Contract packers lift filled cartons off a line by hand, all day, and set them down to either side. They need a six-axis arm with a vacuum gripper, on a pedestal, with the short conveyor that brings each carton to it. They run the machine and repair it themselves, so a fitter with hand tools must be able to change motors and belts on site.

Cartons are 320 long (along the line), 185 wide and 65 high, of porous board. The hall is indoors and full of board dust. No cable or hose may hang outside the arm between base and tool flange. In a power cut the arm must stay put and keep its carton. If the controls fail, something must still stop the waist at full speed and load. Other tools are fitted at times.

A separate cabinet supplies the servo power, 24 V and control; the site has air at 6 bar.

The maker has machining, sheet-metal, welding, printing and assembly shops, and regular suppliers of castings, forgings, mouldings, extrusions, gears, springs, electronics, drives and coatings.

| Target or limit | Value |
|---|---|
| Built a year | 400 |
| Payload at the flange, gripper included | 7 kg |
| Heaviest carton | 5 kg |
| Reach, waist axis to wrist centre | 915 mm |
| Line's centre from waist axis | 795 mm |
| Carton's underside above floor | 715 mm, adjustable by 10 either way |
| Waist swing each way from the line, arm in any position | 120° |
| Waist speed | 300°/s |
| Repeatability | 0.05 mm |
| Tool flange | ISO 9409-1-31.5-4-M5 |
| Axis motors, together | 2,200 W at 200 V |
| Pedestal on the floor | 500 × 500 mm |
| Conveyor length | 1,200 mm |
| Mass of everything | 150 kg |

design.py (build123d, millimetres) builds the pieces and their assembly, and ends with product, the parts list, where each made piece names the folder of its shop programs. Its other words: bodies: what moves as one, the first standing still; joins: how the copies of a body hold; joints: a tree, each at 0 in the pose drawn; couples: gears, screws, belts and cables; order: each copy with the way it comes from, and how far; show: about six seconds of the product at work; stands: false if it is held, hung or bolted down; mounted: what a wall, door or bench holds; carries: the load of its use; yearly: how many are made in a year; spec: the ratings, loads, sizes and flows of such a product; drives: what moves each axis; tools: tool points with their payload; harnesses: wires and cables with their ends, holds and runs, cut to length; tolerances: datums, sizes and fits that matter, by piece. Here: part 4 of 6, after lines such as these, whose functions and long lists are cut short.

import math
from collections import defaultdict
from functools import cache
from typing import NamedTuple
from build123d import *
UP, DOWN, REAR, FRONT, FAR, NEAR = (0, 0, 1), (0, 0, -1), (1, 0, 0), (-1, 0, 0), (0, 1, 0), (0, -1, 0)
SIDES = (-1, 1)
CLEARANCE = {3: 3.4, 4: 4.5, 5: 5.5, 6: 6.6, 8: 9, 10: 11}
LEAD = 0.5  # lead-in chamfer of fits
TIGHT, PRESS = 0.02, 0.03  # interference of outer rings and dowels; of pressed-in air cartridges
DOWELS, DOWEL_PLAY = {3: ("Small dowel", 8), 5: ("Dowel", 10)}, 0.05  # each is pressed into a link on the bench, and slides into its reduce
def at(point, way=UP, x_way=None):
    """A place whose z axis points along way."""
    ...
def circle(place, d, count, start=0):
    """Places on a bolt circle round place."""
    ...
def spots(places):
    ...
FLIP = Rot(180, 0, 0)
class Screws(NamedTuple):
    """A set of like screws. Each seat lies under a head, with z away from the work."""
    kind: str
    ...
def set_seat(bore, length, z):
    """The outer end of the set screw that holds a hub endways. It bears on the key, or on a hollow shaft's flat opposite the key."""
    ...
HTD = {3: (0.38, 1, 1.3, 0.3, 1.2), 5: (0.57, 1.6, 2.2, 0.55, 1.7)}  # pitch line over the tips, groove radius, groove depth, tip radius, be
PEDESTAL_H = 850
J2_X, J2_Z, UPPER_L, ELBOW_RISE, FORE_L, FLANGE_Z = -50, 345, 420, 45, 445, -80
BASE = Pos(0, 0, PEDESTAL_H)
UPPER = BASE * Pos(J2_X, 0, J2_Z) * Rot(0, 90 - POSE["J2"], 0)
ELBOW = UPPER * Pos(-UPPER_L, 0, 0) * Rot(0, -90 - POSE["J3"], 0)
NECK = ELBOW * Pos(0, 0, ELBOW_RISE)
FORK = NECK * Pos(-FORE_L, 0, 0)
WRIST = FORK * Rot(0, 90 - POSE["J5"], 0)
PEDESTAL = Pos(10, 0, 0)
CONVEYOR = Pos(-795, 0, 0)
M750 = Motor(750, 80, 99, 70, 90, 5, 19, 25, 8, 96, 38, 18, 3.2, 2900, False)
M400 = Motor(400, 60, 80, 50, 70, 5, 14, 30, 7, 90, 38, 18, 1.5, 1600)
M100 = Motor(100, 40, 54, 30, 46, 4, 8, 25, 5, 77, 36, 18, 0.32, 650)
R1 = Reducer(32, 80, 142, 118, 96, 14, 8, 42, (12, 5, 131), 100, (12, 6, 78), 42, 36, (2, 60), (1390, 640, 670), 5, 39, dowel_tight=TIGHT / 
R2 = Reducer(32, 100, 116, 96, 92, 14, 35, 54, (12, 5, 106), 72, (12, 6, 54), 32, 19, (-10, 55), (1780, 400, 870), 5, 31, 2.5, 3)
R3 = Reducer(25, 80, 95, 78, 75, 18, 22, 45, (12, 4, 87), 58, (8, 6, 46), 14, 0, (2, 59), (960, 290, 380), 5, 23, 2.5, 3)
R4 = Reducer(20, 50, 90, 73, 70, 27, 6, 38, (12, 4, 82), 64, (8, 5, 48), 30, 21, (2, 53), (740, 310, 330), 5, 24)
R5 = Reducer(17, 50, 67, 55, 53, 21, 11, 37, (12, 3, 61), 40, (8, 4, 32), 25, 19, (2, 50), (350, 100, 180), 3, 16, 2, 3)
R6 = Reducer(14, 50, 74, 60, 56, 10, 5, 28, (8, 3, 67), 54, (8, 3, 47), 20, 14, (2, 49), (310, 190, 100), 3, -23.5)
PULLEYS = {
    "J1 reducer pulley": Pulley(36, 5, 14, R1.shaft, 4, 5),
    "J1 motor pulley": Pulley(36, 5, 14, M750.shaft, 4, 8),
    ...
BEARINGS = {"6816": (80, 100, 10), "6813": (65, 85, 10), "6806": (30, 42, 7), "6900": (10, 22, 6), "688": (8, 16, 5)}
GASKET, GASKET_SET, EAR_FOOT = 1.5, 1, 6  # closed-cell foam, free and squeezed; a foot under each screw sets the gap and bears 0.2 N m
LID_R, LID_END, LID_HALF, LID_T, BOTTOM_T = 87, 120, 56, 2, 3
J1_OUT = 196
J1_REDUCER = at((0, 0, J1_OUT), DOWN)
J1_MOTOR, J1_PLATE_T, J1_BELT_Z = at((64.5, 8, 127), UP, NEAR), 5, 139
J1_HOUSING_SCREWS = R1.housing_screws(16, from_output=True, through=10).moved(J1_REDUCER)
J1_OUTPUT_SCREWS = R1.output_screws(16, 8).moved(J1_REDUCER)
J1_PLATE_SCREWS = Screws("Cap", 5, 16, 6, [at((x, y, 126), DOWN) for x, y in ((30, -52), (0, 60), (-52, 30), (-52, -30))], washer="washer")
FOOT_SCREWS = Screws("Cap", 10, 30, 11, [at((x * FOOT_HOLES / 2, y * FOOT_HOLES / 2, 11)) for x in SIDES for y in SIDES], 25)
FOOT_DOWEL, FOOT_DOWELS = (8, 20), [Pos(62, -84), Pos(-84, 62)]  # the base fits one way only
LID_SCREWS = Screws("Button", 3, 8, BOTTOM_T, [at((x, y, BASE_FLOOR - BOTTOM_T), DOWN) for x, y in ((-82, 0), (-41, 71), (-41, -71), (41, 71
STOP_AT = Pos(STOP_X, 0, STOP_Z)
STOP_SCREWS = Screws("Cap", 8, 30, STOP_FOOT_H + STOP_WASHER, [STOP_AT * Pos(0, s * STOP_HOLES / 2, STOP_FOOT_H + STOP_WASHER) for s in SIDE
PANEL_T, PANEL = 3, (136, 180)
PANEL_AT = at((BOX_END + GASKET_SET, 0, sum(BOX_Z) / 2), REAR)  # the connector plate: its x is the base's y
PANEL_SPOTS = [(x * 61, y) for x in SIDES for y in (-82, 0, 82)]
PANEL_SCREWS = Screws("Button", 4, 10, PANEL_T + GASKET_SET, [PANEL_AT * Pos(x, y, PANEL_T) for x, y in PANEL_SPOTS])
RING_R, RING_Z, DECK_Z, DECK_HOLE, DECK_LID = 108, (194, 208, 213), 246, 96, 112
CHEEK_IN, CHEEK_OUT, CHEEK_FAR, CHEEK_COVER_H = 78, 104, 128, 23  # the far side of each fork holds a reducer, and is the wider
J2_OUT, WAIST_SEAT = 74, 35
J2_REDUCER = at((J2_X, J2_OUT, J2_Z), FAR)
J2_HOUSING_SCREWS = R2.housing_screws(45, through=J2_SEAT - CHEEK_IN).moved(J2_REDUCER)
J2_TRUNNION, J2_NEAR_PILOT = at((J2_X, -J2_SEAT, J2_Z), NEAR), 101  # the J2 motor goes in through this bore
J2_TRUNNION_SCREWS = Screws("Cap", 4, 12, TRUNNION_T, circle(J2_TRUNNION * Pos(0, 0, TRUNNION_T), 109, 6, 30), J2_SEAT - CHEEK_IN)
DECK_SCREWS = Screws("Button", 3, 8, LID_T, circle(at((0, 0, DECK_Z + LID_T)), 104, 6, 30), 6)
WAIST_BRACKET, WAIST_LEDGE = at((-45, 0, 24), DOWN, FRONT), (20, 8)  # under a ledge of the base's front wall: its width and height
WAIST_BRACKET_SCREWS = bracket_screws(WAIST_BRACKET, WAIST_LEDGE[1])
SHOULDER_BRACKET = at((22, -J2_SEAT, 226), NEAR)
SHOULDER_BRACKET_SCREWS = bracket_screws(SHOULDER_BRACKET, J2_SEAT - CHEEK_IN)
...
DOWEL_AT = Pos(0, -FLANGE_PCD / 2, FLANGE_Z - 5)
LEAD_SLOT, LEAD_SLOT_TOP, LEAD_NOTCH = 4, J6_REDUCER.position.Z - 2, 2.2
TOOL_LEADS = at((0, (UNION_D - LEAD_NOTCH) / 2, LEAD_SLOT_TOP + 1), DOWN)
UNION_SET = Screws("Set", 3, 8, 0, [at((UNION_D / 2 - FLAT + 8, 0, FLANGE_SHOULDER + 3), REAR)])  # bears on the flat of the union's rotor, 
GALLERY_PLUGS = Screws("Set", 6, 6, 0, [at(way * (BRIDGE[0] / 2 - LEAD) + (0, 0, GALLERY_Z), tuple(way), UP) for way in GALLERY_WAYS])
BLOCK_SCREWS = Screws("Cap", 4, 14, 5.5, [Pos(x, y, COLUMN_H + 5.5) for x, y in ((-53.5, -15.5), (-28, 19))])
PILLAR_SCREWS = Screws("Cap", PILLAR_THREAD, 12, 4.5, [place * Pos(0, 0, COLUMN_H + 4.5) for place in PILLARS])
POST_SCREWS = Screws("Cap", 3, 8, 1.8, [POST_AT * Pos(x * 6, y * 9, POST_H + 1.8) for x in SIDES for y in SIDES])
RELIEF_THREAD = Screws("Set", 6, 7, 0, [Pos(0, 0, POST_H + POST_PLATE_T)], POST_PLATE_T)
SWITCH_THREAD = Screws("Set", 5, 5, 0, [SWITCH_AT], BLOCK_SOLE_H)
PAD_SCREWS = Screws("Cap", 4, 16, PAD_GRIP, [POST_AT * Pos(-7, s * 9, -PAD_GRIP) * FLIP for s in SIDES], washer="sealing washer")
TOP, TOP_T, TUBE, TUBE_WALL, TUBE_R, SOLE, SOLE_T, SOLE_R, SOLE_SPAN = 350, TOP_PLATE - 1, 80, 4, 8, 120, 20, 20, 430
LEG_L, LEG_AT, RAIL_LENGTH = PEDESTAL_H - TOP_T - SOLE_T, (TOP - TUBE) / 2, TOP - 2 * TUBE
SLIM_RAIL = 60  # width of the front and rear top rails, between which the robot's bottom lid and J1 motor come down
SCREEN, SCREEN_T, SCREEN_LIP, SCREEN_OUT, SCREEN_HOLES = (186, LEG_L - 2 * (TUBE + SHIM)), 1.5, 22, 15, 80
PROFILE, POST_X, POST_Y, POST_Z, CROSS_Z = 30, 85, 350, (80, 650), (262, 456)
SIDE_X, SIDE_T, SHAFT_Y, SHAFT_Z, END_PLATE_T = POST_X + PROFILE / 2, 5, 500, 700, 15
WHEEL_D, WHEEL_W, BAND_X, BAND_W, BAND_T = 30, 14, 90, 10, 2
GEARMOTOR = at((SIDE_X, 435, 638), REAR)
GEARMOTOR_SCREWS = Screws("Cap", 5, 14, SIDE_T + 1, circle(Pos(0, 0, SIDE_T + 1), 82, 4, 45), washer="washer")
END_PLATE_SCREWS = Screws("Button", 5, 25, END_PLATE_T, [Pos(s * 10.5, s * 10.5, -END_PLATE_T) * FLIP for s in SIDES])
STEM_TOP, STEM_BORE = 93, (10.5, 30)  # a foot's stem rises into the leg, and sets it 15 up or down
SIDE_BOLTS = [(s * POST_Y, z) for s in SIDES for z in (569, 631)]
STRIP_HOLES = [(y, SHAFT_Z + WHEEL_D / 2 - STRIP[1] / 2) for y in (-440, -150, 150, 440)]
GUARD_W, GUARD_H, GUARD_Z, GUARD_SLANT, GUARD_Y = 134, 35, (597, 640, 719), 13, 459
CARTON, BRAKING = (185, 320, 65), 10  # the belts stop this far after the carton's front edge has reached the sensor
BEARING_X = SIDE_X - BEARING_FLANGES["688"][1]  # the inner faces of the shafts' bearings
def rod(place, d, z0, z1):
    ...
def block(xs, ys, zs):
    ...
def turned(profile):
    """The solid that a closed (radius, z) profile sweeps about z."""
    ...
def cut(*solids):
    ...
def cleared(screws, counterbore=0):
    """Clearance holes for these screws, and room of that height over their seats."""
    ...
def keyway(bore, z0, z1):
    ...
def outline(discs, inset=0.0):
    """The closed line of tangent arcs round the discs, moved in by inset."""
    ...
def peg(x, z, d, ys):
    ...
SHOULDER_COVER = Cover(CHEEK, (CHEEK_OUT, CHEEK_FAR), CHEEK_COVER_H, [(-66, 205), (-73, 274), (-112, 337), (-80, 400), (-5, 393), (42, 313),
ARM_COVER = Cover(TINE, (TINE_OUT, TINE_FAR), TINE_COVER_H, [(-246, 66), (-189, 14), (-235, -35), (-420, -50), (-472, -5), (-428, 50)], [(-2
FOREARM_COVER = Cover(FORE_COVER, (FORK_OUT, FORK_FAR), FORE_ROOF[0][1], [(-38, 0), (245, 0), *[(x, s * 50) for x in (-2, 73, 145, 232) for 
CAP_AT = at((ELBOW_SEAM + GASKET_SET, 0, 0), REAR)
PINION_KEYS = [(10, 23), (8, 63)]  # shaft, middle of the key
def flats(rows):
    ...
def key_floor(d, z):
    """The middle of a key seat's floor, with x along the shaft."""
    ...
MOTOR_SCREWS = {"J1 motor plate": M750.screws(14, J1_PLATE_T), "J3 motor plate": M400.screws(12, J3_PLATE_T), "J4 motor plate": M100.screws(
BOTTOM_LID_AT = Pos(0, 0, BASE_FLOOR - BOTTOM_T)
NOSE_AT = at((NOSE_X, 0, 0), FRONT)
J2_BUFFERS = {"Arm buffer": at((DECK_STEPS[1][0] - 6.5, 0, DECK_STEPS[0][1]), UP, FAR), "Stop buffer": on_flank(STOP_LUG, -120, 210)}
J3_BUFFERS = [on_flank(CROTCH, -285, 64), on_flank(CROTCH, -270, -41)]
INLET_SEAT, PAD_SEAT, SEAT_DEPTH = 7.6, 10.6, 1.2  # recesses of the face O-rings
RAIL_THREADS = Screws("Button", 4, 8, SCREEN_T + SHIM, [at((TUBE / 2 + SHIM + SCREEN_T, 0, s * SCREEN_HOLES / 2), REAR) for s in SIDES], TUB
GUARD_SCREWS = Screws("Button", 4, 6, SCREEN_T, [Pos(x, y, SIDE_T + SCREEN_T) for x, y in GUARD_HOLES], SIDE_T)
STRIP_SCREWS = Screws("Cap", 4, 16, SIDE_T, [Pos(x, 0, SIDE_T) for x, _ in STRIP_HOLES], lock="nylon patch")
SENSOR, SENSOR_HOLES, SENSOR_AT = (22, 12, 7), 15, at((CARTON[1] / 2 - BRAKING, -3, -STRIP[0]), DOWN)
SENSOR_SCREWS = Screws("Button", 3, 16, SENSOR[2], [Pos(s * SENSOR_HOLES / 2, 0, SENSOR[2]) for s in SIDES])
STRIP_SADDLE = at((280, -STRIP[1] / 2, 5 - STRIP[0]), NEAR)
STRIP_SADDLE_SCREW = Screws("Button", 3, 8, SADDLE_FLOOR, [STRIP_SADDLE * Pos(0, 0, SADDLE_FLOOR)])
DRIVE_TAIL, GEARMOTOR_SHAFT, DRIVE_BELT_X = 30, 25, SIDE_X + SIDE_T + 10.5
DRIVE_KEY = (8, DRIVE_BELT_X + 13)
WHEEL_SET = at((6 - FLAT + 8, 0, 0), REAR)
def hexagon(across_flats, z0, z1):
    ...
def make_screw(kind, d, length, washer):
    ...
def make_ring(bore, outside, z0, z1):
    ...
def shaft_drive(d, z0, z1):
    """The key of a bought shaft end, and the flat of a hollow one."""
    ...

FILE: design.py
def make_belt(r1, r2, centres, width, thickness):
    """The belt's back; its teeth are left off"""
    wheels = [(0, 0, r1, 0), (centres, 0, r2, 0)]
    with BuildPart() as belt:
        extrude(Face(outline(wheels, -thickness), [outline(wheels, -0.02)]), amount=width, dir=UP)
    return belt.part


def make_mitre_gear(bore, hub, passage, phase):
    """Mitre gear, module 1, with its apex at the origin. Its spiral teeth are drawn straight"""
    cone = MITRE_TEETH / math.sqrt(2)

    def spot(along, height, side=0.0):
        k = along / cone
        return ((along + k * height) / math.sqrt(2), k * side, (along - k * height) / math.sqrt(2))

    flank = [(-1.4, 1.08), (0, 0.73), (1, 0.32)]
    tooth = Solid.make_loft([Wire.make_polygon([spot(along, h, s * w) for s in SIDES for h, w in flank[::-s]]) for along in (cone - MITRE_FACE, cone)], ruled=True)
    toe, heel = spot(cone - MITRE_FACE - 0.1, -1.25), spot(cone + 0.1, -1.25)
    floor = [(d / 2, MITRE_FLOOR) for d in (bore, passage) if passage < bore]
    with BuildPart() as gear:
        add(turned([(passage / 2, 13), (toe[0] - 1, 13), toe[::2], heel[::2], (hub / 2, 18), (hub / 2, MITRE_BACK), (bore / 2, MITRE_BACK), *floor]))
        add([Rot(0, 0, 360 * (k + phase) / MITRE_TEETH) * tooth for k in range(MITRE_TEETH)])
        keyway(bore, MITRE_FLOOR, MITRE_BACK)
        cut(rod(mitre_set(bore), 3, -6, 5))
    return gear.part


def mitre_set(bore):
    return set_seat(bore, 4, PINION_KEYS[0][1])


def contacts(place, rings, pitch):
    return [pin for k, count in enumerate(rings, 1) for pin in circle(place, pitch * k, count)]


def make_socket(size):
    shell, flange, _, hole, keys, *rings = size
    with BuildPart() as socket:
        with BuildSketch():
            RectangleRounded(flange, flange, 3)
        extrude(amount=3)
        add([rod(Pos(), shell, 3, 22), rod(Pos(), hole, -9, 0)])
        cut(rod(Pos(), shell - 5, 9, 22))
        add([rod(pin, 1.6, 9, 18) for pin in contacts(Pos(), *rings)])
        add([Rot(0, 0, a) * block((-1, 1), (shell / 2 - 4, shell / 2 - 2), (9, 21)) for a in keys])
        cleared(socket_screws(size, Pos()))
    return socket.part


def make_air_inlet():
    with BuildPart() as fitting:
        add([hexagon(13, 0, 6), rod(Pos(), 12, 6, 12), rod(Pos(), INLET_COLLAR, -PANEL_T, 0), rod(Pos(), 10, -9, 0)])
        cut(rod(Pos(), 6, -9, 12))
    return fitting.part


VALVE_PORTS = [Pos(0, y, -VALVE[2]) * FLIP for y in (-19, -8)]


def make_valve_block():
    with BuildPart() as valve:
        Box(*VALVE, align=(Align.CENTER, Align.CENTER, Align.MAX))
        fillet(valve.edges().filter_by(Axis.Z), 2)
        cut(rod(VALVE_AT.inverse() * AIR_AT, 10, -11, 0), *[rod(m, 3, -7, 0) for m in VALVE_SCREWS.seen_from(VALVE_AT).mouths], *[rod(p, 2.5, -8, 0) for p in VALVE_PORTS])
        cut(rod(VALVE_AT.inverse() * VENT_AT, VENT_D, -VENT_DEPTH, 0))
    return valve.part


def make_cell():
    with BuildPart() as cell:
        add(peg(0, CELL_D / 2 + 1, CELL_D, (-CELL_L / 2, CELL_L / 2)))
    return cell.part


def make_cell_clip():
    with BuildPart() as clip:
        add([peg(0, CELL_D / 2 + 1, CELL_D + 1.9, (-6, 6)), block((-20, 0), (-6, 6), (0, 1))])
        cut(peg(0, CELL_D / 2 + 1, CELL_D, (-7, 7)))
        cleared(CELL_SCREW.seen_from(CELL_AT))
    return clip.part


def make_tie_saddle():
    """The bundle lies along x on its two bridges."""
    with BuildPart() as saddle:
        add(block((-7, 7), (-5, 5), (0, SADDLE_H)))
        cut(rod(Pos(), 8, SADDLE_FLOOR, SADDLE_H), rod(Pos(), CLEARANCE[3], 0, SADDLE_H))
    return saddle.part


def make_port_socket():
    with BuildPart() as socket:
        add(turned([(0, -7), (PORT_SOCKET_D / 2, -7), (PORT_SOCKET_D / 2, 0), (9.5, 0), (9.5, 2.5), (6, 2.5), (6, -4), (0, -4)]))
    return socket.part


def make_air_port():
    with BuildPart() as port:
        add([rod(Pos(), 11, 0, 2), rod(Pos(), PORT_AIR_D + PRESS, -22, 0)])
        cut(rod(Pos(), 4, -20, 2), rod(at((0, 0, -18), REAR), 2.5, 0, 5))
    return port.part


UNION_AIR, UNION_LEADS = at((0, UNION_FLAT, 0), FAR), at((0, UNION_FLAT, -5.5), FAR)  # the air pipe lies on the J5 axis
UNION_SEAL, STATOR_SEAL, UNION_LOW, UNION_CONE, SPINDLE_D, FITTING_L = Pos(0, 0, -67), Pos(0, 0, UNION_Z - 3.5), -10, 4.3, 8, 15
PIPE_D, PIPE_WALL, PIPE_L, PIPE_AT, ELBOW_LEG = 4, 0.5, 64, UNION_AIR * Pos(0, 0, 6.1), 14.5
HOSE_ELBOW = Rot(0, -25, 0) * at((0, 82, 0), FAR)
PIPE_MOUTH, HOSE_MOUTH = at((0, 0, -ELBOW_LEG), DOWN), at((ELBOW_LEG, 0, 0), REAR)


def make_union_stator():
    """Slip rings and bearings lie in its round upper half, the air seals between the flats, of which one clears the mitre pinion. Its foot is coned to clear the mitre wheel."""
    r, z = UNION_BODY / 2 - 0.04, STATOR_SEAL.position.Z
    with BuildPart() as stator:
        add(turned([(0, UNION_LOW), (r - UNION_CONE, UNION_LOW), (r, UNION_LOW + UNION_CONE), (r, z - 1), (r - 1.15, z - 1), (r - 1.15, z + 1), (r, z + 1), (r, UNION_Z), (UNION_FLANGE / 2, UNION_Z), (UNION_FLANGE / 2, UNION_Z + 2), (0, UNION_Z + 2)]))
        cut(block((-r, r), (UNION_FLAT, r), (UNION_LOW, -UNION_LOW)), block((-r, r), (-r, 0.5 - UNION_FLAT), (UNION_LOW, 17)))
        cut(rod(Pos(), SPINDLE_D + 0.06, UNION_LOW, 30), rod(Pos(), 16.1, 18.9, 30.1))
        cut(rod(UNION_AIR, 5, -4, 0), rod(UNION_AIR, 2.5, -7, 0), UNION_AIR * make_ring(14.4, 18.6, -1.1, 0))
        cleared(UNION_SCREWS)
    return stator.part


def make_union_rotor():
    r, spindle, socket, z = UNION_D / 2 - 0.015, SPINDLE_D / 2, NIPPLE_D / 2 + 0.06, UNION_SEAL.position.Z
    outside = [(r - LEAD, ROTOR_END), (r, ROTOR_END + LEAD), (r, UNION_LOW - 0.2), (spindle, UNION_LOW - 0.2), (spindle, -1.5), (spindle - 1, -1.5), (spindle - 1, 1.5), (spindle, 1.5), (spindle, 19), (8, 19), (8, 30), (0, 30)]
    inside = [(0, 2.5), (1.5, 2.5), (1.5, z + 4), (socket, z + 4), (socket, z + 0.7), (NIPPLE_D / 2 + 0.8, z + 0.7), (NIPPLE_D / 2 + 0.8, z - 0.7), (socket, z - 0.7), (socket, ROTOR_END)]
    with BuildPart() as rotor:
        add(turned(outside + inside))
        cut(rod(UNION_AIR, 2.5, -UNION_FLAT, 0))
        flats([(UNION_D / 2, ROTOR_END, z - 2)])
        cut(TOOL_LEADS * block((-LEAD_SLOT / 2, LEAD_SLOT / 2), (-LEAD_NOTCH / 2, LEAD_NOTCH / 2), (0, FLANGE_STEP)))
    return rotor.part


def make_union_fitting():
    """The stem of a straight rotary fitting, driven by a key in its bore."""
    with BuildPart() as stem:
        add(turned([(1.25, -3.5), (2.5, -3.5), (2.5, 0), (4, 0), (4, 2), (2.2, 2), (2.2, 4), (3, 4), (3, 6), (1.25, 6)]))
    return stem.part


def make_union_fitting_collar():
    """Its collet grips the pipe, and it turns on the stem."""
    grip = (PIPE_D - PRESS) / 2
    with BuildPart() as collar:
        add(turned([(2.23, 2.05), (4, 2.05), (4, FITTING_L), (grip, FITTING_L), (grip, FITTING_L - 3), (2.05, FITTING_L - 3), (2.05, 6.05), (3.03, 6.05), (3.03, 3.95), (2.23, 3.95)]))
    return collar.part


def make_air_pipe():
    """It lies on the J5 axis, clear of the wrist tube, from the rotary fitting to the elbow under the cover."""
    with BuildPart() as pipe:
        with BuildSketch():
            Circle(PIPE_D / 2)
            Circle(PIPE_D / 2 - PIPE_WALL, mode=Mode.SUBTRACT)
        extrude(amount=PIPE_L)
    return pipe.part


def make_hose_elbow():
    """Its legs point along x and -z; a collet grips at the mouth of each."""
    with BuildPart() as elbow:
        add([rod(PIPE_MOUTH, 8, -ELBOW_LEG - 4, 0), rod(HOSE_MOUTH, 7.6, -ELBOW_LEG, 0)])
        for mouth, way in ((PIPE_MOUTH, 3), (HOSE_MOUTH, 2.5)):
            cut(rod(mouth, PIPE_D - PRESS, -3, 0), rod(mouth, PIPE_D + 0.1, 2.3 - ELBOW_LEG, -3), rod(mouth, way, -ELBOW_LEG - 1.4, 0))
    return elbow.part


def make_ejector():
    """Nozzle, suction gap and diffuser, along z."""
    start, end = JET_X
    with BuildPart() as ejector:
        add(turned([(2, start), (JET_D / 2 - 0.3, start), ((JET_D + PRESS) / 2, start + 1), ((JET_D + PRESS) / 2, end), (1.6, end), (1, 2.5), (2, 1.5), (2, -1.5), (0.5, -1.5), (0.5, -5), (2, -9)]))
        cut(rod(at((0, 0, 0), FAR), 3, -5, 5))
    return ejector.part


def make_silencer():
    jet = at((0, 0, JET_Z), REAR)
    with BuildPart() as silencer:
        add([rod(Pos(EXHAUST_X + 5.5, 0), 10, 2, 37), rod(jet, JET_D + PRESS, JET_X[1], EXHAUST_X + 5)])
        cut(rod(jet, 4, 0, EXHAUST_X + 7))
    return silencer.part


def make_relief_screw():
    with BuildPart() as screw:
        add(turned([(0, -7), (3, -7), (3, 0), (5, 0), (5, 1), (2.5, 1), (2.5, 3.5), (6, 4), (6, 6), (0, 6)]))
    return screw.part


def make_vacuum_switch():
    """Held by its own hollow screw, whose key socket lies in its top."""
    with BuildPart() as switch:
        Box(*SWITCH, align=(Align.CENTER, Align.CENTER, Align.MIN))
        add(rod(Pos(), SWITCH_THREAD.d, -SWITCH_THREAD.length, 0))
        cut(rod(Pos(), 2, -SWITCH_THREAD.length, 5), hexagon(4, SWITCH[2] - 3, SWITCH[2]), SWITCH_SOCKET * block((-2.7, 2.7), (-2.3, 2.3), (-3.2, 0)))
    return switch.part


SWITCH_SOCKET = at((0, SWITCH[1] / 2, SWITCH[2] / 2), FAR)
SWITCHES = [Pos((pad * SWITCH_AT).position) for pad in PADS]  # both have their sockets on the far side


def make_pillar():
    with BuildPart() as pillar:
        add([hexagon(PILLAR_AF, 0, COLUMN_H), rod(Pos(), PILLAR_THREAD, -PILLAR_STUD, 0)])
        cut(rod(Pos(0, 0, COLUMN_H), PILLAR_THREAD, -10, 0))
    return pillar.part


def make_levelling_foot():
    with BuildPart() as foot:
        add(turned([(0, 0), (35, 0), (35, 3), (24, 3), (24, 18), (0, 18)]))
        fillet(foot.edges().sort_by(Axis.Z)[-1], 8)
        add(rod(Pos(), 10, 18, STEM_TOP))
        add(hexagon(20, 18, 25))
        cleared(Screws("Cap", 6, 0, 3, circle(Pos(0, 0, 3), 54, 2, 90)), 12)  # for floor anchors
    return foot.part


def make_nut(d, across_flats, height):
    with BuildPart() as nut:
        add(hexagon(across_flats, 0, height))
        cut(rod(Pos(), d, 0, height))
    return nut.part


ANGLE_T, ANGLE_HOLE = 4, 19
ANGLE_SCREWS = Screws("Cap", 6, 12, ANGLE_T, [Pos(ANGLE_HOLE, 0, ANGLE_T), at((ANGLE_T, 0, ANGLE_HOLE), REAR, UP)])


def make_angle_bracket():
    """It comes with its two screws captive in it."""
    screw = make_screw(*ANGLE_SCREWS[:3], "")
    with BuildPart() as bracket:
        add([block((0, PROFILE), (-14, 14), (0, ANGLE_T)), block((0, ANGLE_T), (-14, 14), (0, PROFILE))])
        add([seat * screw for seat in ANGLE_SCREWS.seats])
    return bracket.part


def make_slot_nut():
    """z = 0 is the profile's face; the slot runs along x."""
    with BuildPart() as nut:
        add([block((-8, 8), (-6, 6), (-6.4, -2.2)), block((-8, 8), (-3.95, 3.95), (-8, -0.6))])
        cut(rod(Pos(), 6, -9, 0))
    return nut.part


GEARMOTOR_GLAND = at((-49, 0, -39), FRONT)


def make_gearmotor():
    with BuildPart() as motor:
        with BuildSketch():
            RectangleRounded(70, 70, 5)
            with GridLocations(70, 52, 2, 2):
                Rectangle(1.6, 6, mode=Mode.SUBTRACT)
        extrude(amount=-32)
        with BuildSketch(Plane.XY.offset(-26)):  # the seam between gearhead and motor flange
            Rectangle(72, 72)
            RectangleRounded(68, 68, 4, mode=Mode.SUBTRACT)
        extrude(amount=0.8, mode=Mode.SUBTRACT)
        add([rod(Pos(), 60, -100, -32), rod(Pos(), 61, -103, -100), block((-44, -20), (-18, 18), (-85, -32))])
        add([GEARMOTOR_GLAND * hexagon(11, -5, -2), rod(GEARMOTOR_GLAND, 9, -2, 0), rod(Rot(0, 0, 125) * at((30, 0, -49), REAR), 5, -1, 1)])
        add([rod(GEARMOTOR_GLAND * Pos(s * 13, 0), 5, -5, -3.5) for s in SIDES])
        add([rod(head, 6, -2, 0) for head in circle(Pos(0, 0, -103), 52, 4)])
        cut(rod(Pos(), 8.06, -26, 0), rod(Pos(), 20.2, -20.1, -9.9), *[rod(m, 5, -10, 0) for m in GEARMOTOR_SCREWS.mouths])
    return motor.part


def make_gearmotor_shaft():
    with BuildPart() as shaft:
        add([rod(Pos(), 7.98, -25, GEARMOTOR_SHAFT), rod(Pos(), 20, -20, -10)])
        shaft_drive(8, 6, GEARMOTOR_SHAFT)
    return shaft.part


def make_carton_sensor():
    """Its lenses look along -y."""
    length, height, thickness = SENSOR
    with BuildPart() as sensor:
        add(block((-length / 2, length / 2), (-3, height - 3), (0, thickness)))
        cut(*[peg(s * 2.5, thickness / 2, 4, (-3, -2.5)) for s in SIDES])
        cleared(SENSOR_SCREWS)
    return sensor.part


def make_carton():
    with BuildPart() as carton:
        Box(*CARTON, align=(Align.CENTER, Align.CENTER, Align.MIN))
    return carton.part


# ---------------------------------------------------------------- assembly, in the order of fitting

FRAMES = {
    "pedestal": PEDESTAL, "conveyor": CONVEYOR, "base": BASE, "panel": BASE * PANEL_AT, "shoulder": BASE, "upper arm": UPPER,
    "elbow": ELBOW, "neck": NECK, "forearm": FORK, "wrist": WRIST, "tool": WRIST,
}
BODY_OF = {"pedestal": "base", "conveyor": "base", "panel": "base", "neck": "forearm"}
places, bodies, hardware, joins, order = defaultdict(list), defaultdict(list), {}, [], []


def xyz(vector):
    return [round(v, 4) for v in vector]


def point(link, *where):
    return xyz((FRAMES[link] * Pos(*where)).position)


def heading(link, way):
    return xyz((FRAMES[link] * Pos(way)).position - FRAMES[link].position)


def fit(steps, link, pieces, seats=(Pos(),), travel=30, way=None, body=None, **more):
    """Places copies in a link's frame as one step, and gives their names. They come along their own z, or from way; pieces is a name, or {name: body} for a unit."""
    seats = [seats] if isinstance(seats, Location) else seats
    names = []
    for seat in seats:
        for piece, owner in ({pieces: body} if isinstance(pieces, str) else pieces).items():
            places[piece].append(FRAMES[link] * seat)
            names.append(f"{piece}-{len(places[piece])}")
            bodies[owner or BODY_OF.get(link, link)].append(names[-1])
    steps.append({"put": names, **(more or {"from": heading(link, way or Plane(seats[0]).z_dir), "travel": travel})})
    return names


def screw_in(steps, link, screws, body=None, travel=0, **more):
    hardware[screws.name] = (*screws[:3], screws.washer)
    return fit(steps, link, screws.name, screws.seats, travel or screws.length + 1, body=body, **more)


def bring(steps, name, group, link, way=UP, travel=30, **more):
    steps += [{"group": name, "steps": group}, {"put": [f"@{name}"], **(more or {"from": heading(link, way), "travel": travel})}]


def moves(link, *legs):
    return [heading(link, leg) for leg in legs]


def join(how, copies, others):
    joins.extend([copy, others[k % len(others)], how] for k, copy in enumerate(copies))


def fit_pulley(steps, link, name, place, way, body):
    p = PULLEYS[name]
    wheel = fit(steps, link, name, place, 25, way, body)
    screw_in(steps, link, Screws("Set", p.set_d, p.set_length, 0, [place * p.set_seat]), body, travel=round(p.r - p.bore / 2 + 3))
    return wheel[0]


def reducer_unit(joint, kind, g, link, place, output, clocked=None):
    """A reducer on the bench. clocked: the output's place on the link that it drives, if that stands turned."""
    steps = []
    units[joint] = fit(steps, link, {f"{kind} circular spline": None, f"{kind} flexspline": output, f"{kind} wave generator": f"{joint} input", f"{kind} output seal": None}, place)
    if clocked is not None:
        places[f"{kind} flexspline"][-1] = FRAMES[output] * clocked
    return steps


def fit_doweled(steps, link, name, g, output, place=Pos(), proud=0):
    """A piece that a reducer drives. It lies bare on the press while its dowel goes in, half way unless it may only stand so far proud."""
    piece = fit(steps, link, name, place)
    dowel, length = DOWELS[g.dowel]
    join("press", fit(steps, link, dowel, output * g.dowel_mouth * Pos(0, 0, (proud or length / 2) - length), 2 * length), piece)
    return piece


def fit_key(steps, link, shaft, place, row, body):
    join("press", fit(steps, link, "Key", place * key_floor(*row), 10, body=body), shaft)


def fit_support(rings, journal, seat):
    """A support bearing is pressed into its seat, and slides onto its journal with retaining compound."""
    join("glue", rings[:1], journal)
    join("press", rings[1:], seat)


def fit_motor(steps, joint, m, link, place, body, travel=30):
    parts = {f"{m.watts} W motor stator": None, f"{m.watts} W motor rotor": body, f"{m.watts} W motor brake": None, f"{m.watts} W motor encoder": None}
    motors[joint] = fit(steps, link, parts, place, travel, -Plane(place).z_dir)[:2]


def fit_bearing(steps, link, number, place, inner, outer, way=None, travel=30):
    return fit(steps, link, {f"Bearing {number} inner ring": inner, f"Bearing {number} outer ring": outer}, place, travel, way)


def motor_unit(joint, m, link, place, plate_name, pulley_name, lift):
    """A motor with its plate and pulley, built on the bench."""
    steps = []
    fit(steps, link, plate_name, place)
    fit_motor(steps, joint, m, link, place, f"{joint} motor")
    screw_in(steps, link, MOTOR_SCREWS[plate_name].moved(place))
    wheels[joint].append(fit_pulley(steps, link, pulley_name, place * Pos(0, 0, lift), Plane(place).z_dir, f"{joint} motor"))
    return steps


def fit_belt(steps, link, name, pair, first, second, way, width, travel=30):
    """Slips an endless belt over the open end of one pulley of the pair; the other then enters its loop, and the motor's slots tension it. Their flanges face each other."""
    a, b = (PULLEYS[pulley_name] for pulley_name in pair)
    span = Vector(second) - Vector(first)
    teeth = round(2 * span.length / a.pitch + (a.teeth + b.teeth) / 2)
    belts[name] = (f"toothed belt HTD {teeth * a.pitch}-{a.pitch}M, {width} mm wide", (a.r, b.r, span.length, width, HTD[a.pitch][-1]))
    fit(steps, link, name, at(first, way, span), travel)


units, motors, wheels, belts = {}, {}, defaultdict(list), {}
QUARTERS = [Rot(0, 0, a) for a in (0, 90, 180, 270)]

# Pedestal: MIG fillet welds
feet = fit(order, "pedestal", "Pedestal foot", [q * Pos((SOLE_SPAN - SOLE) / 2, (SOLE_SPAN - SOLE) / 2) for q in QUARTERS])
legs = fit(order, "pedestal", "Pedestal leg", [q * Pos(LEG_AT, LEG_AT, SOLE_T + LEG_L / 2) * Rot(0, 0, 180) for q in QUARTERS])
join("weld", legs, feet)
for z, face in ((SOLE_T + TUBE / 2, UP), (SOLE_T + LEG_L - TUBE / 2, DOWN)):
    for k, q in enumerate(QUARTERS):
        name, width = ("Slim pedestal rail", SLIM_RAIL) if face == DOWN and k % 2 else ("Pedestal rail", TUBE)
        rail = fit(order, "pedestal", name, q * at((0, (TOP - width) / 2, z), REAR, face), 100, (q * Pos(FAR)).position)
        join("weld", rail * 2, [legs[k], legs[(k + 1) % 4]])
table = fit(order, "pedestal", "Pedestal top", Pos(0, 0, PEDESTAL_H - TOP_T))
join("weld", legs, table)
join("press", fit(order, "base", "Foot dowel", [place * Pos(0, 0, -FOOT_DOWEL[1] / 2) for place in FOOT_DOWELS]), table)
rails = [(RAIL_THREADS.moved(place).seen_from(PEDESTAL), [xyz(Plane(place).x_dir * 20), [0, -place.position.Y, 0], [TOP, 0, 0]]) for place in places["Pedestal rail"] if abs(place.position.Y) > 1]
for screws, path in rails:
    first, second = screws.mouths
    fit(order, "pedestal", "Panel shim", at((first.position + second.position) / 2, xyz(Plane(first).z_dir), FAR), path=path)
for q in QUARTERS[::2]:
    fit(order, "pedestal", "Pedestal panel", q * at((0, -LEG_AT - SCREEN_OUT, SOLE_T + LEG_L / 2), FAR), 80, (q * Pos(NEAR)).position)
for screws, path in rails:
    screw_in(order, "pedestal", screws, path=path)

# Base with the J1 drive
bench = []
fit(bench, "base", "Base")
gear = reducer_unit("J1", "J1", R1, "base", J1_REDUCER, "shoulder")
wheels["J1"].append(fit_pulley(gear, "base", "J1 reducer pulley", at((0, 0, J1_BELT_Z + 14), DOWN), DOWN, "J1 input"))
bring(bench, "J1 gear", gear, "base", UP, 70)
screw_in(bench, "base", J1_HOUSING_SCREWS)

drive = motor_unit("J1", M750, "base", J1_MOTOR, "J1 motor plate", "J1 motor pulley", J1_BELT_Z - 2 - J1_MOTOR.position.Z)
fit_belt(drive, "base", "J1 belt", ("J1 reducer pulley", "J1 motor pulley"), (0, 0, J1_BELT_Z), (*spots([J1_MOTOR])[0], J1_BELT_Z), UP, 12)
bring(bench, "J1 motor unit", drive, "base", DOWN, 160)
screw_in(bench, "base", J1_PLATE_SCREWS)
fit(bench, "base", "Axis bracket", WAIST_BRACKET, 70)
screw_in(bench, "base", WAIST_BRACKET_SCREWS)
fit(bench, "base", "Stop block", STOP_AT)
screw_in(bench, "base", STOP_SCREWS)
bring(order, "base", bench, "base", UP, 60)
screw_in(order, "base", FOOT_SCREWS)

# Shoulder
bench = []
shoulder = fit_doweled(bench, "shoulder", "Shoulder", R1, J1_REDUCER)
bring(order, "shoulder", bench, "shoulder")
screw_in(order, "shoulder", J1_OUTPUT_SCREWS)
join("snap", fit(order, "shoulder", "Waist tube", Pos(0, 0, J1_OUT + J1_OUTPUT_SCREWS.grip), 120), shoulder)
fit(order, "shoulder", "Cable bracket", SHOULDER_BRACKET, 60)
screw_in(order, "shoulder", SHOULDER_BRACKET_SCREWS)
bond = screw_in(order, "shoulder", SHOULDER_EARTH)[0]
for name, place in J2_BUFFERS.items():
    join("glue", fit(order, "shoulder", name, place), shoulder)
fit(order, "shoulder", "Deck lid", Pos(0, 0, DECK_Z))  # shut before the upper arm hangs over it; the harness is reached through the cheeks' windows
screw_in(order, "shoulder", DECK_SCREWS)

# Upper arm with the J2 drive
bench, hub = [], []
arm = fit(bench, "upper arm", "Upper arm")
for place in J3_BUFFERS:
    join("glue", fit(bench, "upper arm", "Arm buffer", place), arm)
fit_doweled(hub, "upper arm", "Hub plate", R2, J2_OUTPUT, J2_MOTOR, CHEEK_IN - J2_OUT - 0.3)
bring(bench, "hub plate", hub, "upper arm", FAR)
screw_in(bench, "upper arm", HUB_SCREWS)
for seat in ARM_PLUGS.seats:
    screw_in(bench, "upper arm", ARM_PLUGS._replace(seats=[seat]))
bring(order, "upper arm", bench, "upper arm", FRONT, 150)
bring(order, "J2 gear", reducer_unit("J2", "J2", R2, "shoulder", J2_REDUCER, "upper arm", J2_OUTPUT), "shoulder", FAR, 70)
screw_in(order, "shoulder", J2_HOUSING_SCREWS)
screw_in(order, "upper arm", J2_OUTPUT_SCREWS)
fit_motor(order, "J2", M750, "upper arm", J2_MOTOR, "J2 input", 200)
screw_in(order, "upper arm", J2_MOTOR_SCREWS.moved(J2_MOTOR))
rings = fit_bearing(order, "upper arm", "6816", at((0, BEARINGS["6816"][2] - HUB_HALF, 0), NEAR), "shoulder", None)
fit_support(rings, fit(order, "shoulder", "J2 trunnion", J2_TRUNNION, 45), arm)
screw_in(order, "shoulder", J2_TRUNNION_SCREWS)

# Elbow housing and the J3 drive
bench = []
elbow = fit_doweled(bench, "elbow", "Elbow housing", R3, J3_OUTPUT)
rings = fit_bearing(bench, "elbow", "6813", at((0, BEARINGS["6813"][2] - ELBOW_HALF, 0), NEAR), "upper arm", None)
bring(order, "elbow", bench, "upper arm", FRONT, 200)
bring(order, "J3 gear", reducer_unit("J3", "J3", R3, "upper arm", J3_REDUCER, "elbow", J3_OUTPUT), "upper arm", FAR, 70)
screw_in(order, "upper arm", J3_HOUSING_SCREWS)
screw_in(order, "elbow", J3_OUTPUT_SCREWS)
fit_support(rings, fit(order, "upper arm", "J3 trunnion", J3_TRUNNION, 45), elbow)
screw_in(order, "upper arm", J3_TRUNNION_SCREWS)
bring(order, "J3 motor unit", motor_unit("J3", M400, "upper arm", J3_MOTOR, "J3 motor plate", "J3 pulley", J3_BELT_Y - 1.5 - J3_MOTOR.position.Y), "upper arm", FAR, 140)
fit_belt(order, "upper arm", "J3 belt", ("J3 pulley", "J3 pulley"), (-UPPER_L, J3_BELT_Y, 0), (J3_MOTOR.position.X, J3_BELT_Y, J3_MOTOR.position.Z), FAR, 10)
wheels["J3"].insert(0, fit_pulley(order, "upper arm", "J3 pulley", at((-UPPER_L, J3_BELT_Y + 11.5, 0), NEAR), FAR, "J3 input"))
screw_in(order, "upper arm", J3_PLATE_SCREWS)
fit(order, "upper arm", "Tie saddle", ARM_SADDLE)
screw_in(order, "upper arm", ARM_SADDLE_SCREW)

# J4 drive, neck and fork
gear = reducer_unit("J4", "J4", R4, "elbow", J4_REDUCER, "forearm")
wheels["J4"].append(fit_pulley(gear, "elbow", "J4 reducer pulley", at((J4_BELT_X - 1.5, 0, ELBOW_RISE), REAR), REAR, "J4 input"))
bring(order, "J4 gear", gear, "elbow", FRONT, 60)
screw_in(order, "elbow", J4_HOUSING_SCREWS)
fit_belt(order, "elbow", "J4 belt", ("J4 reducer pulley", "Small pulley"), (J4_BELT_X, 0, ELBOW_RISE), (J4_BELT_X, 0, J4_MOTOR.position.Z), REAR, 9, 125)
bring(order, "J4 motor unit", motor_unit("J4", M100, "elbow", J4_MOTOR, "J4 motor plate", "Small pulley", J4_MOTOR.position.X - J4_BELT_X - 10.5), "elbow", path=moves("elbow", (45, 0, 0), (0, 0, 75), (90, 0, 0)))
screw_in(order, "elbow", J4_PLATE_SCREWS, travel=115)
for name, place in ELBOW_BRACKETS.items():
    fit(order, "elbow", name, place, 40)
for screws in ELBOW_BRACKET_SCREWS:
    screw_in(order, "elbow", screws)
elbow_bond = screw_in(order, "elbow", ELBOW_EARTH)[0]
bench = []  # the arm's harness is threaded now; its rail is tied on outside the arm, and slid in with it
fit(bench, "upper arm", "Harness rail", RAIL_AT)
bring(order, "harness rail", bench, "upper arm", path=moves("upper arm", (-54, 0, 0), (0, -40, 0)))
screw_in(order, "upper arm", RAIL_SCREWS)
bench = []
neck = fit_doweled(bench, "neck", "Forearm neck", R4, J4_OUTPUT)
join("press", fit(bench, "neck", "Dowel", NECK_DOWEL * Pos(0, 0, -DOWELS[5][1] / 2)), neck)
bring(order, "neck", bench, "neck", FRONT)
screw_in(order, "neck", J4_OUTPUT_SCREWS)
join("snap", fit(order, "neck", "Cable tube", at((J4_OUT - J4_OUTPUT_SCREWS.grip, 0, 0), FRONT), 160), neck)
fork = fit(order, "forearm", "Forearm fork", way=FRONT)
screw_in(order, "forearm", FORK_SCREWS)
fit(order, "forearm", "Tie saddle", FORK_SADDLE)
screw_in(order, "forearm", FORK_SADDLE_SCREW)
fork_bond = screw_in(order, "forearm", FORK_EARTH)[0]
bench = []  # the forearm's harness is threaded now; its bracket is tied on outside the fork, and slid in with it
fit(bench, "forearm", "Axis bracket", FORK_BRACKET)
bring(order, "forearm bracket", bench, "forearm", path=moves("forearm", (-36, 0, 0), (0, -80, 0)))
screw_in(order, "forearm", FORK_BRACKET_SCREWS)
nose = fit(order, "forearm", "Nose plate", NOSE_AT, 130)
screw_in(order, "forearm", NOSE_SCREWS)
join("glue", fit(order, "forearm", "Stop buffer", [NOSE_AT * Pos(0, s * 36, LID_T) for s in SIDES], 130), nose)  # the wrist ring meets them just past the range of J5

# Wrist with the J5 and J6 drives
bench = []
wrist = fit_doweled(bench, "wrist", "Wrist housing", R5, J5_REDUCER)
bring(order, "wrist housing", bench, "wrist", DOWN, 100)
bring(order, "J5 gear", reducer_unit("J5", "Wrist", R5, "forearm", J5_REDUCER, "wrist", J5_REDUCER), "forearm", FAR, 70)
screw_in(order, "forearm", J5_HOUSING_SCREWS)
screw_in(order, "wrist", J5_OUTPUT_SCREWS)
bench, holder = [], []
CROWN_AT, PINION_AT = at((0, 0, 0), DOWN), at((0, 0, 0), NEAR)
gear = reducer_unit("J6", "J6", R6, "wrist", J6_REDUCER, "tool")
join("press", fit(gear, "wrist", "Stem seal", J6_REDUCER * Pos(0, 0, R6.shaft_z[1]), 10, body="J6 input"), units["J6"][2:3])
fit(gear, "wrist", "Wheel shim", CROWN_AT * Pos(0, 0, MITRE_FLOOR), 20, UP, "J6 input")
fit(gear, "wrist", "Mitre wheel", CROWN_AT, 20, UP, "J6 input")
screw_in(gear, "wrist", Screws("Set", 3, 4, 0, [CROWN_AT * mitre_set(R6.shaft)]), "J6 input")
bring(order, "J6 gear", gear, "wrist", DOWN, 60)
fit(order, "wrist", "Wrist ring", way=DOWN)
screw_in(order, "wrist", J6_HOUSING_SCREWS)
carrier = fit(bench, "wrist", "Pinion carrier", CARRIER_AT)
spindle = []
shaft = fit(spindle, "wrist", "Pinion shaft", PINION_AT, body="J6 pinion")
outer = fit_bearing(spindle, "wrist", "6900", CARRIER_AT * Pos(0, 0, 15), "J6 pinion", None, FAR, 45)
bring(bench, "pinion shaft", spindle, "wrist", NEAR, 50)
inner = fit_bearing(bench, "wrist", "6900", CARRIER_AT * FLIP, "J6 pinion", None)  # pressed on by both rings at once
join("press", outer + inner, shaft + carrier)
fit(bench, "wrist", "Pinion shim", PINION_AT * Pos(0, 0, MITRE_BACK), 20, FAR, "J6 pinion")
for row in PINION_KEYS:
    fit_key(bench, "wrist", shaft, PINION_AT, row, "J6 pinion")
fit(bench, "wrist", "Mitre pinion", PINION_AT, 20, FAR, "J6 pinion")
screw_in(bench, "wrist", Screws("Set", 3, 4, 0, [PINION_AT * mitre_set(10)]), "J6 pinion")
bring(order, "pinion cartridge", bench, "wrist", NEAR, 60)
screw_in(order, "wrist", CARRIER_SCREWS)
cup = fit(holder, "forearm", "Bearing holder", HOLDER_AT)
fit_support(fit_bearing(holder, "forearm", "6806", HOLDER_AT * Pos(0, 0, 2.5) * FLIP, "wrist", None), carrier, cup)
bring(order, "J5 support", holder, "forearm", NEAR, 40)
screw_in(order, "forearm", HOLDER_SCREWS)
for joint, place, s, wheel, link, body in (("J5", J5_MOTOR, 1, "Wrist reducer pulley", "forearm", "J5 input"), ("J6", J6_MOTOR, -1, "J6 pulley", "wrist", "J6 pinion")):
    bring(order, f"{joint} motor unit", motor_unit(joint, M100, "forearm", place, "Wrist motor plate", "Small pulley", WRIST_BELT_LIFT - 1.5), "forearm", (0, s, 0), 130)
    x, y, _ = (place * Pos(0, 0, WRIST_BELT_LIFT)).position
    fit_belt(order, "forearm", f"{joint} belt", (wheel, "Small pulley"), (0, y, 0), (x, y, 0), (0, s, 0), 9)
    wheels[joint].insert(0, fit_pulley(order, link, wheel, at((0, y + s * 10.5, 0), (0, -s, 0)), (0, s, 0), body))
    screw_in(order, "forearm", WRIST_PLATE_SCREWS.moved(place))
bench = []
fit_doweled(bench, "tool", "Tool flange", R6, J6_REDUCER)
bring(order, "tool flange", bench, "tool", DOWN)
screw_in(order, "tool", J6_OUTPUT_SCREWS)
bench = []
fit(bench, "wrist", {"Rotary union stator": None, "Rotary union rotor": "tool"})
fit(bench, "tool", "Union O-ring", UNION_SEAL, 8, DOWN)
fit(bench, "wrist", "Stator O-ring", STATOR_SEAL, 110, DOWN)
fit(bench, "wrist", "Tube O-ring", UNION_AIR * Pos(0, 0, -0.5), 10)
bring(order, "rotary union", bench, "wrist", UP, 130)
screw_in(order, "tool", UNION_SET, travel=45)
screw_in(order, "wrist", UNION_SCREWS)  # tightened last, where the stator has settled on its rotor
collar = fit(order, "wrist", {"Union fitting": None, "Union fitting collar": "forearm"}, UNION_AIR, 70)[1:]
join("snap", fit(order, "wrist", "Wrist tube", J5_REDUCER * FLIP, 70, FAR), wrist)
pipe = fit(order, "forearm", "Air pipe", PIPE_AT, 70)
join("press", collar + fit(order, "forearm", "Hose elbow", HOSE_ELBOW), pipe)  # pushed into their collets by hand
screw_in(order, "wrist", GREASE_PLUG)  # shuts the gear case on 25 g of NLGI 1 gear grease, a third of its room; the flanges that close it are bedded in sealant

# The J2 wave generator is clocked to its motor's key.
places["J2 wave generator"] = [UPPER * J2_OUTPUT * Rot(0, 0, 180)]

# Port plate and connector plate: each is wired on the bench, and plugged in as it is offered up
bench = []
port = fit(bench, "forearm", "Port plate", PORT_AT)
fit(bench, "forearm", "Forearm socket", PORT_AT * PORT_SOCKET_AT)
fit(bench, "forearm", "Socket nut", PORT_AT * PORT_SOCKET_AT * Pos(0, 0, -LID_T) * FLIP)
join("press", fit(bench, "forearm", "Forearm air port", PORT_AT * PORT_AIR_AT), port)
bring(order, "port plate", bench, "forearm", UP, 30)
screw_in(order, "forearm", PORT_SCREWS)
bench, pack = [], []
panel = fit(bench, "panel", "Connector plate")
studs = fit(bench, "panel", "Standoff", [m * Pos(0, 0, -STANDOFF_L) for m in BOARD_SCREWS.moved(BOARD_AT).mouths], 10, UP) + fit(bench, "panel", "Earth stud", EARTH_AT * Pos(0, 0, -PANEL_T), 12, UP)
studs += fit(bench, "panel", "Plate spacer", [Pos(*spot) for spot in PANEL_SPOTS], 6)
join("press", studs, panel)  # self-clinching: the sheet flows into a groove under each head
fit(bench, "panel", "Power socket", POWER_AT)
fit(bench, "panel", "Signal socket", SIGNAL_AT)
fit(bench, "panel", "Encoder socket", ENCODER_AT)
fit(bench, "panel", "Valve block", VALVE_AT, way=DOWN)
for screws in (*SOCKET_SCREWS, VALVE_SCREWS):
    screw_in(bench, "panel", screws)
fit(bench, "panel", "Air inlet", AIR_AT)
fit(bench, "panel", "Encoder board", BOARD_AT)
screw_in(bench, "panel", BOARD_SCREWS.moved(BOARD_AT))
join("clamp", fit(pack, "panel", "Cell clip", CELL_AT), fit(pack, "panel", "Backup cell", CELL_AT, 40, FAR))
bring(bench, "backup cell", pack, "panel", DOWN, 20)
screw_in(bench, "panel", CELL_SCREW)
fit(bench, "panel", "Earth nut", EARTH_AT)
SQUEEZE = Pos(0, 0, -GASKET_SET)
fit(order, "panel", "Box gasket", SQUEEZE)
bring(order, "connector plate", bench, "panel", UP, 45)
screw_in(order, "base", PANEL_SCREWS)
fit(order, "base", "Bottom lid", BOTTOM_LID_AT, 140, DOWN)  # up through the pedestal's top; nothing hangs on it
screw_in(order, "base", LID_SCREWS, travel=140)

# Covers. The bottom lid, deck lid, nose plate and port plate have no gasket: they are bedded in sealant, which is not drawn
for name, link, cover in (("shoulder", "shoulder", SHOULDER_COVER), ("arm", "upper arm", ARM_COVER), ("forearm", "forearm", FOREARM_COVER)):
    for s, side in zip(SIDES, ("Near", "Far")):
        bench = []
        shell = fit(bench, link, f"{side} {name} cover", cover.place(s))
        join("press", fit(bench, link, "Threaded insert", cover.plug_screws(s).seats, 10), shell)  # knurled, and melted in
        screw_in(bench, link, cover.plug_screws(s))
        seat = at((0, cover.y(s) + GASKET * (s > 0), 0), NEAR)
        fit(order, link, f"{name.capitalize()} gasket", seat, way=(0, s, 0))
        if cover is FOREARM_COVER:
            join("glue", fit(order, link, "Eye gasket", seat, way=(0, s, 0)), fork)  # self-adhesive
        bring(order, f"{side} {name} cover", bench, link, (0, s, 0), 40)
        screw_in(order, link, cover.screws(s))
fit(order, "elbow", "Elbow gasket", CAP_AT * SQUEEZE, 10)
fit(order, "elbow", "Elbow cap", CAP_AT, path=moves("elbow", (38, 0, 0), (0, 0, 170)))
screw_in(order, "elbow", CAP_SCREWS, travel=70)

# Vacuum tool
bench = []
bridge = fit(bench, "tool", "Tool bridge")
join("press", fit(bench, "tool", "Dowel", DOWEL_AT) + fit(bench, "tool", "Air nipple", Pos(0, 0, SPIGOT_TOP)), bridge)
for seat in GALLERY_PLUGS.seats:
    screw_in(bench, "tool", GALLERY_PLUGS._replace(seats=[seat]))
for k, pad in enumerate(PADS):
    head = []
    disc = fit(head, "tool", "Suction pad", pad)
    join("glue", fit(head, "tool", "Pad seal", pad * Pos(0, 0, -PAD_H - SEAL_T), way=DOWN), disc)
    fit(head, "tool", "Pillar", [pad * place for place in PILLARS])
    fit(head, "tool", "Pad O-ring", [pad * way * Pos(0, 0, SEAT_DEPTH / 2) for way in VACUUM_WAYS])
    unit = []
    post = fit(unit, "tool", "Ejector block", pad)
    join("press", fit(unit, "tool", "Ejector", pad * JET_AT, 45) + fit(unit, "tool", "Silencer", pad * POST_AT, 25, Plane(pad * JET_AT).z_dir), post)
    fit(unit, "tool", "Pad O-ring", pad * Pos(0, 0, POST_H - SEAT_DEPTH / 2))
    fit(unit, "tool", "Ejector top plate", pad)
    screw_in(unit, "tool", POST_SCREWS.moved(pad))
    fit(unit, "tool", "Relief screw", pad * RELIEF_THREAD.seats[0])
    fit(unit, "tool", "Vacuum switch", SWITCHES[k])
    bring(head, f"ejector {k + 1}", unit, "tool", UP, 40)
    screw_in(head, "tool", PAD_SCREWS.moved(pad))
    fit(head, "tool", "Inlet O-ring", pad * INLET_AT * Pos(0, 0, -SEAT_DEPTH / 2))
    bring(bench, f"pad {k + 1}", head, "tool", DOWN, 40)
    for screws in (BLOCK_SCREWS, PILLAR_SCREWS):
        screw_in(bench, "tool", screws.moved(pad))
bring(order, "tool", bench, "tool", DOWN, 40)
screw_in(order, "tool", TOOL_SCREWS)

# Conveyor
levellers = []
for y in (-POST_Y, POST_Y):
    frame = []
    fit(frame, "conveyor", "Conveyor leg", [Pos(s * POST_X, y, POST_Z[0]) for s in SIDES])
    corners = [at((s * (POST_X - PROFILE / 2), y, z + v * PROFILE / 2), (0, 0, v), (-s, 0, 0)) for z in CROSS_Z for s in SIDES for v in SIDES]
    outer = [at((s * SIDE_X, y, z), (s, 0, 0), UP) for s in SIDES for _, z in SIDE_BOLTS[:2]]
    fit(frame, "conveyor", "Slot nut", outer, 450, UP)
    for k, z in enumerate(CROSS_Z):  # brackets and nuts slide along the slots with their screws slack
        rail = []
        fit(rail, "conveyor", "Cross rail", at((PROFILE / 2 - POST_X, y, z), REAR))
        for corner in corners[4 * k:4 * k + 4]:
            bench = []
            fit(bench, "conveyor", "Angle bracket", corner)
            for mouth in ANGLE_SCREWS.moved(corner).mouths:
                fit(bench, "conveyor", "Slot nut", mouth, 10, -Plane(mouth).z_dir)
            bring(rail, f"bracket {len(places['Angle bracket'])}", bench, "conveyor", -Plane(corner).x_dir, 40)
        bring(frame, f"cross rail {len(places['Cross rail'])}", rail, "conveyor", UP, 450)
    for s in SIDES:
        fit(frame, "conveyor", "Leg end plate", Pos(s * POST_X, y, POST_Z[0]), way=DOWN)
        screw_in(frame, "conveyor", END_PLATE_SCREWS.moved(Pos(s * POST_X, y, POST_Z[0])))
        foot = []
        levellers += fit(foot, "conveyor", "Levelling foot", Pos(s * POST_X, y))
        fit(foot, "conveyor", "Lock nut", Pos(s * POST_X, y, POST_Z[0] - END_PLATE_T - 8.4) * Rot(0, 0, 15))
        bring(frame, f"levelling foot {len(levellers)}", foot, "conveyor", DOWN, 20)
    bring(order, f"trestle {len(levellers) // 2}", frame, "conveyor", UP, 30)
sides = {}

for s in SIDES:
    sides[s] = []
    outside = at((s * (SIDE_X + SIDE_T), 0, 0), (s, 0, 0), (0, s, 0))
    side = fit(sides[s], "conveyor", "Side plate", at((s * SIDE_X - SIDE_T * (s < 0), 0, 0), REAR))
    for y, body, shaft in ((SHAFT_Y, "conveyor drive", "Drive shaft-1"), (-SHAFT_Y, "conveyor idler", "Idler shaft-1")):
        join("press", fit_bearing(sides[s], "conveyor", "688", at((s * BEARING_X, y, SHAFT_Z), (s, 0, 0)), body, None, (-s, 0, 0)), [shaft] + side)
    track = outside * Pos(0, STRIP_HOLES[0][1], -SIDE_T)
    fit(sides[s], "conveyor", "Wear strip", track, way=(-s, 0, 0))
    screw_in(sides[s], "conveyor", STRIP_SCREWS.moved(track))
    if s > 0:
        sensor_at = track * SENSOR_AT
        fit(sides[s], "conveyor", "Carton sensor", sensor_at)
        screw_in(sides[s], "conveyor", SENSOR_SCREWS.moved(sensor_at))
        fit(sides[s], "conveyor", "Tie saddle", track * STRIP_SADDLE)
        screw_in(sides[s], "conveyor", STRIP_SADDLE_SCREW.moved(track))
        for y, body, name in ((SHAFT_Y, "conveyor drive", "Drive shaft"), (-SHAFT_Y, "conveyor idler", "Idler shaft")):
            bench = []
            fit(bench, "conveyor", name, at((0, y, SHAFT_Z), REAR), body=body)
            for v in SIDES:
                fit(bench, "conveyor", "Belt wheel", at((v * BAND_X, y, SHAFT_Z), REAR), 50, (v, 0, 0), body)
                screw_in(bench, "conveyor", Screws("Set", 4, 8, 0, [at((v * BAND_X, y, SHAFT_Z), REAR) * WHEEL_SET]), body)
            bring(order, body, bench, "conveyor", REAR, 20)
        fit(order, "conveyor", "Conveyor belt", [at((v * BAND_X - BAND_W / 2, -SHAFT_Y, SHAFT_Z), REAR) for v in SIDES], in_place="wound")  # endless, and stretched over the wheels
    bring(order, f"conveyor side {len(sides)}", sides[s], "conveyor", (s, 0, 0), 50)
    screw_in(order, "conveyor", Screws("Cap", 6, 12, SIDE_T, [outside * Pos(*bolt) for bolt in SIDE_BOLTS]))
motors["conveyor"] = fit(order, "conveyor", {"Gearmotor": None, "Gearmotor shaft": "conveyor motor"}, GEARMOTOR, 40, FRONT)
screw_in(order, "conveyor", GEARMOTOR_SCREWS.moved(GEARMOTOR))
DRIVE_BELT = [(DRIVE_BELT_X, y, z) for y, z in ((SHAFT_Y, SHAFT_Z), tuple(GEARMOTOR.position)[1:])]
fit_key(order, "conveyor", ["Drive shaft-1"], at((0, SHAFT_Y, SHAFT_Z), REAR), DRIVE_KEY, "conveyor drive")
wheels["conveyor"].append(fit_pulley(order, "conveyor", "Small pulley", at(DRIVE_BELT[1], REAR) * Pos(0, 0, -1.5), REAR, "conveyor motor"))
fit_belt(order, "conveyor", "Conveyor drive belt", ("Small pulley", "Small pulley"), *DRIVE_BELT, REAR, 9)
wheels["conveyor"].insert(0, fit_pulley(order, "conveyor", "Small pulley", at(DRIVE_BELT[0], FRONT) * Pos(0, 0, -10.5), REAR, "conveyor drive"))
fit(order, "conveyor", "Belt guard", at((SIDE_X + SIDE_T + GUARD_H, GUARD_Y, GUARD_Z[1]), FRONT, NEAR), 40, REAR)
screw_in(order, "conveyor", GUARD_SCREWS.moved(at((SIDE_X, 0, 0), REAR)))
CARTON_AT = Pos(0, 0, SHAFT_Z + WHEEL_D / 2 + BAND_T)
fit(order, "conveyor", "Carton", CARTON_AT, body="carton")

# ---------------------------------------------------------------- wiring
# The cabinet holds the six servo stages, the 24 V supply and the two-channel stop circuit, which cuts drives and brakes, and the fuses of every rail. It is left out.
# Power socket: for each motor U, V, W and PE at 200 V from its stage (4.7, 4.7, 2.8, 1.1, 1.1 and 1.1 A), and 24 V 0.4 A from its brake output.
# Encoder socket: 5 V 0.7 A and six RS-485 pairs to the encoder board, which adds 3.6 V from the cell; a screened cable goes on to each encoder.
# Each screen has a drain wire, FG, from its motor's frame to the board, whose corner pad earths it through a standoff; the cabinet cable's screen joins it there.
# Earth: a stud on the connector plate, and leads of their own to shoulder, elbow and forearm (0.1 ohm at most); the upper arm has the PE of its two motors. The pedestal is bonded through the foot's bare face and screws.
# User socket: 24 V 1 A; two inputs through the rotary union to the vacuum switches; four inputs and six outputs to the forearm socket; two more outputs to the valves.
# Each harness is made on the bench. Plug pairs part them behind the connector plate, in the elbow cap, under the port plate and at the wrist;
# the J1 and J4 belts are changed over the unplugged ends.
# Each encoder and each motor from J3 on has a thin cable of its own; J1 and J2 have single wires and a brake pair. Across J1 to J4 they and the hoses lie loose and greased, so that each twists by itself.
# They are tied on the axis, and lie along it for 165 mm at J1 and 247 at J4: 1030 and 770 degrees a metre at the ends of the ranges.
# That shears the skin of the thickest cable by 2.6%, against 3.1% in a 10 mm torsion cable at 360 degrees a metre, and the hoses by 3.6%, where their rated bend strains them by 10%.
# Under each tie the bundle is bound with rubber tape, which is not drawn
# The pads' valve is open at rest and is energised to let go, so that a power cut or a broken wire keeps the grip.
# Conveyor: 24 V 1.2 A and a run signal from the cabinet; encoder pulses, an alarm and the carton sensor's signal go back.
# From the sensor's edge the driver brakes at 3.2 m/s2, which stops the carton under the pads within 3 mm, of the 12.5 that they allow.


def encoder_nets(n):
    return ["+5V", "GND", f"SD{n}+", f"SD{n}-", "VBAT", "GND", "FG"]


BOARD_PLUGS = {"J1": (-26, 0), "J2": (33, 0), "J3": (2, 0), "J4": (-44, 0)}
BOARD_PINS = {
    "J1": ["+5V_IN", "GND", *[f"SD{n}{pole}" for n in range(1, 7) for pole in "+-"], "FG", "FG"],
    "J2": [*[net for n in (1, 2, 3) for net in encoder_nets(n)], None],
    "J3": [*[net for n in (4, 5, 6) for net in encoder_nets(n)], None, None, None],
    "J4": ["CELL", "GND"],
}
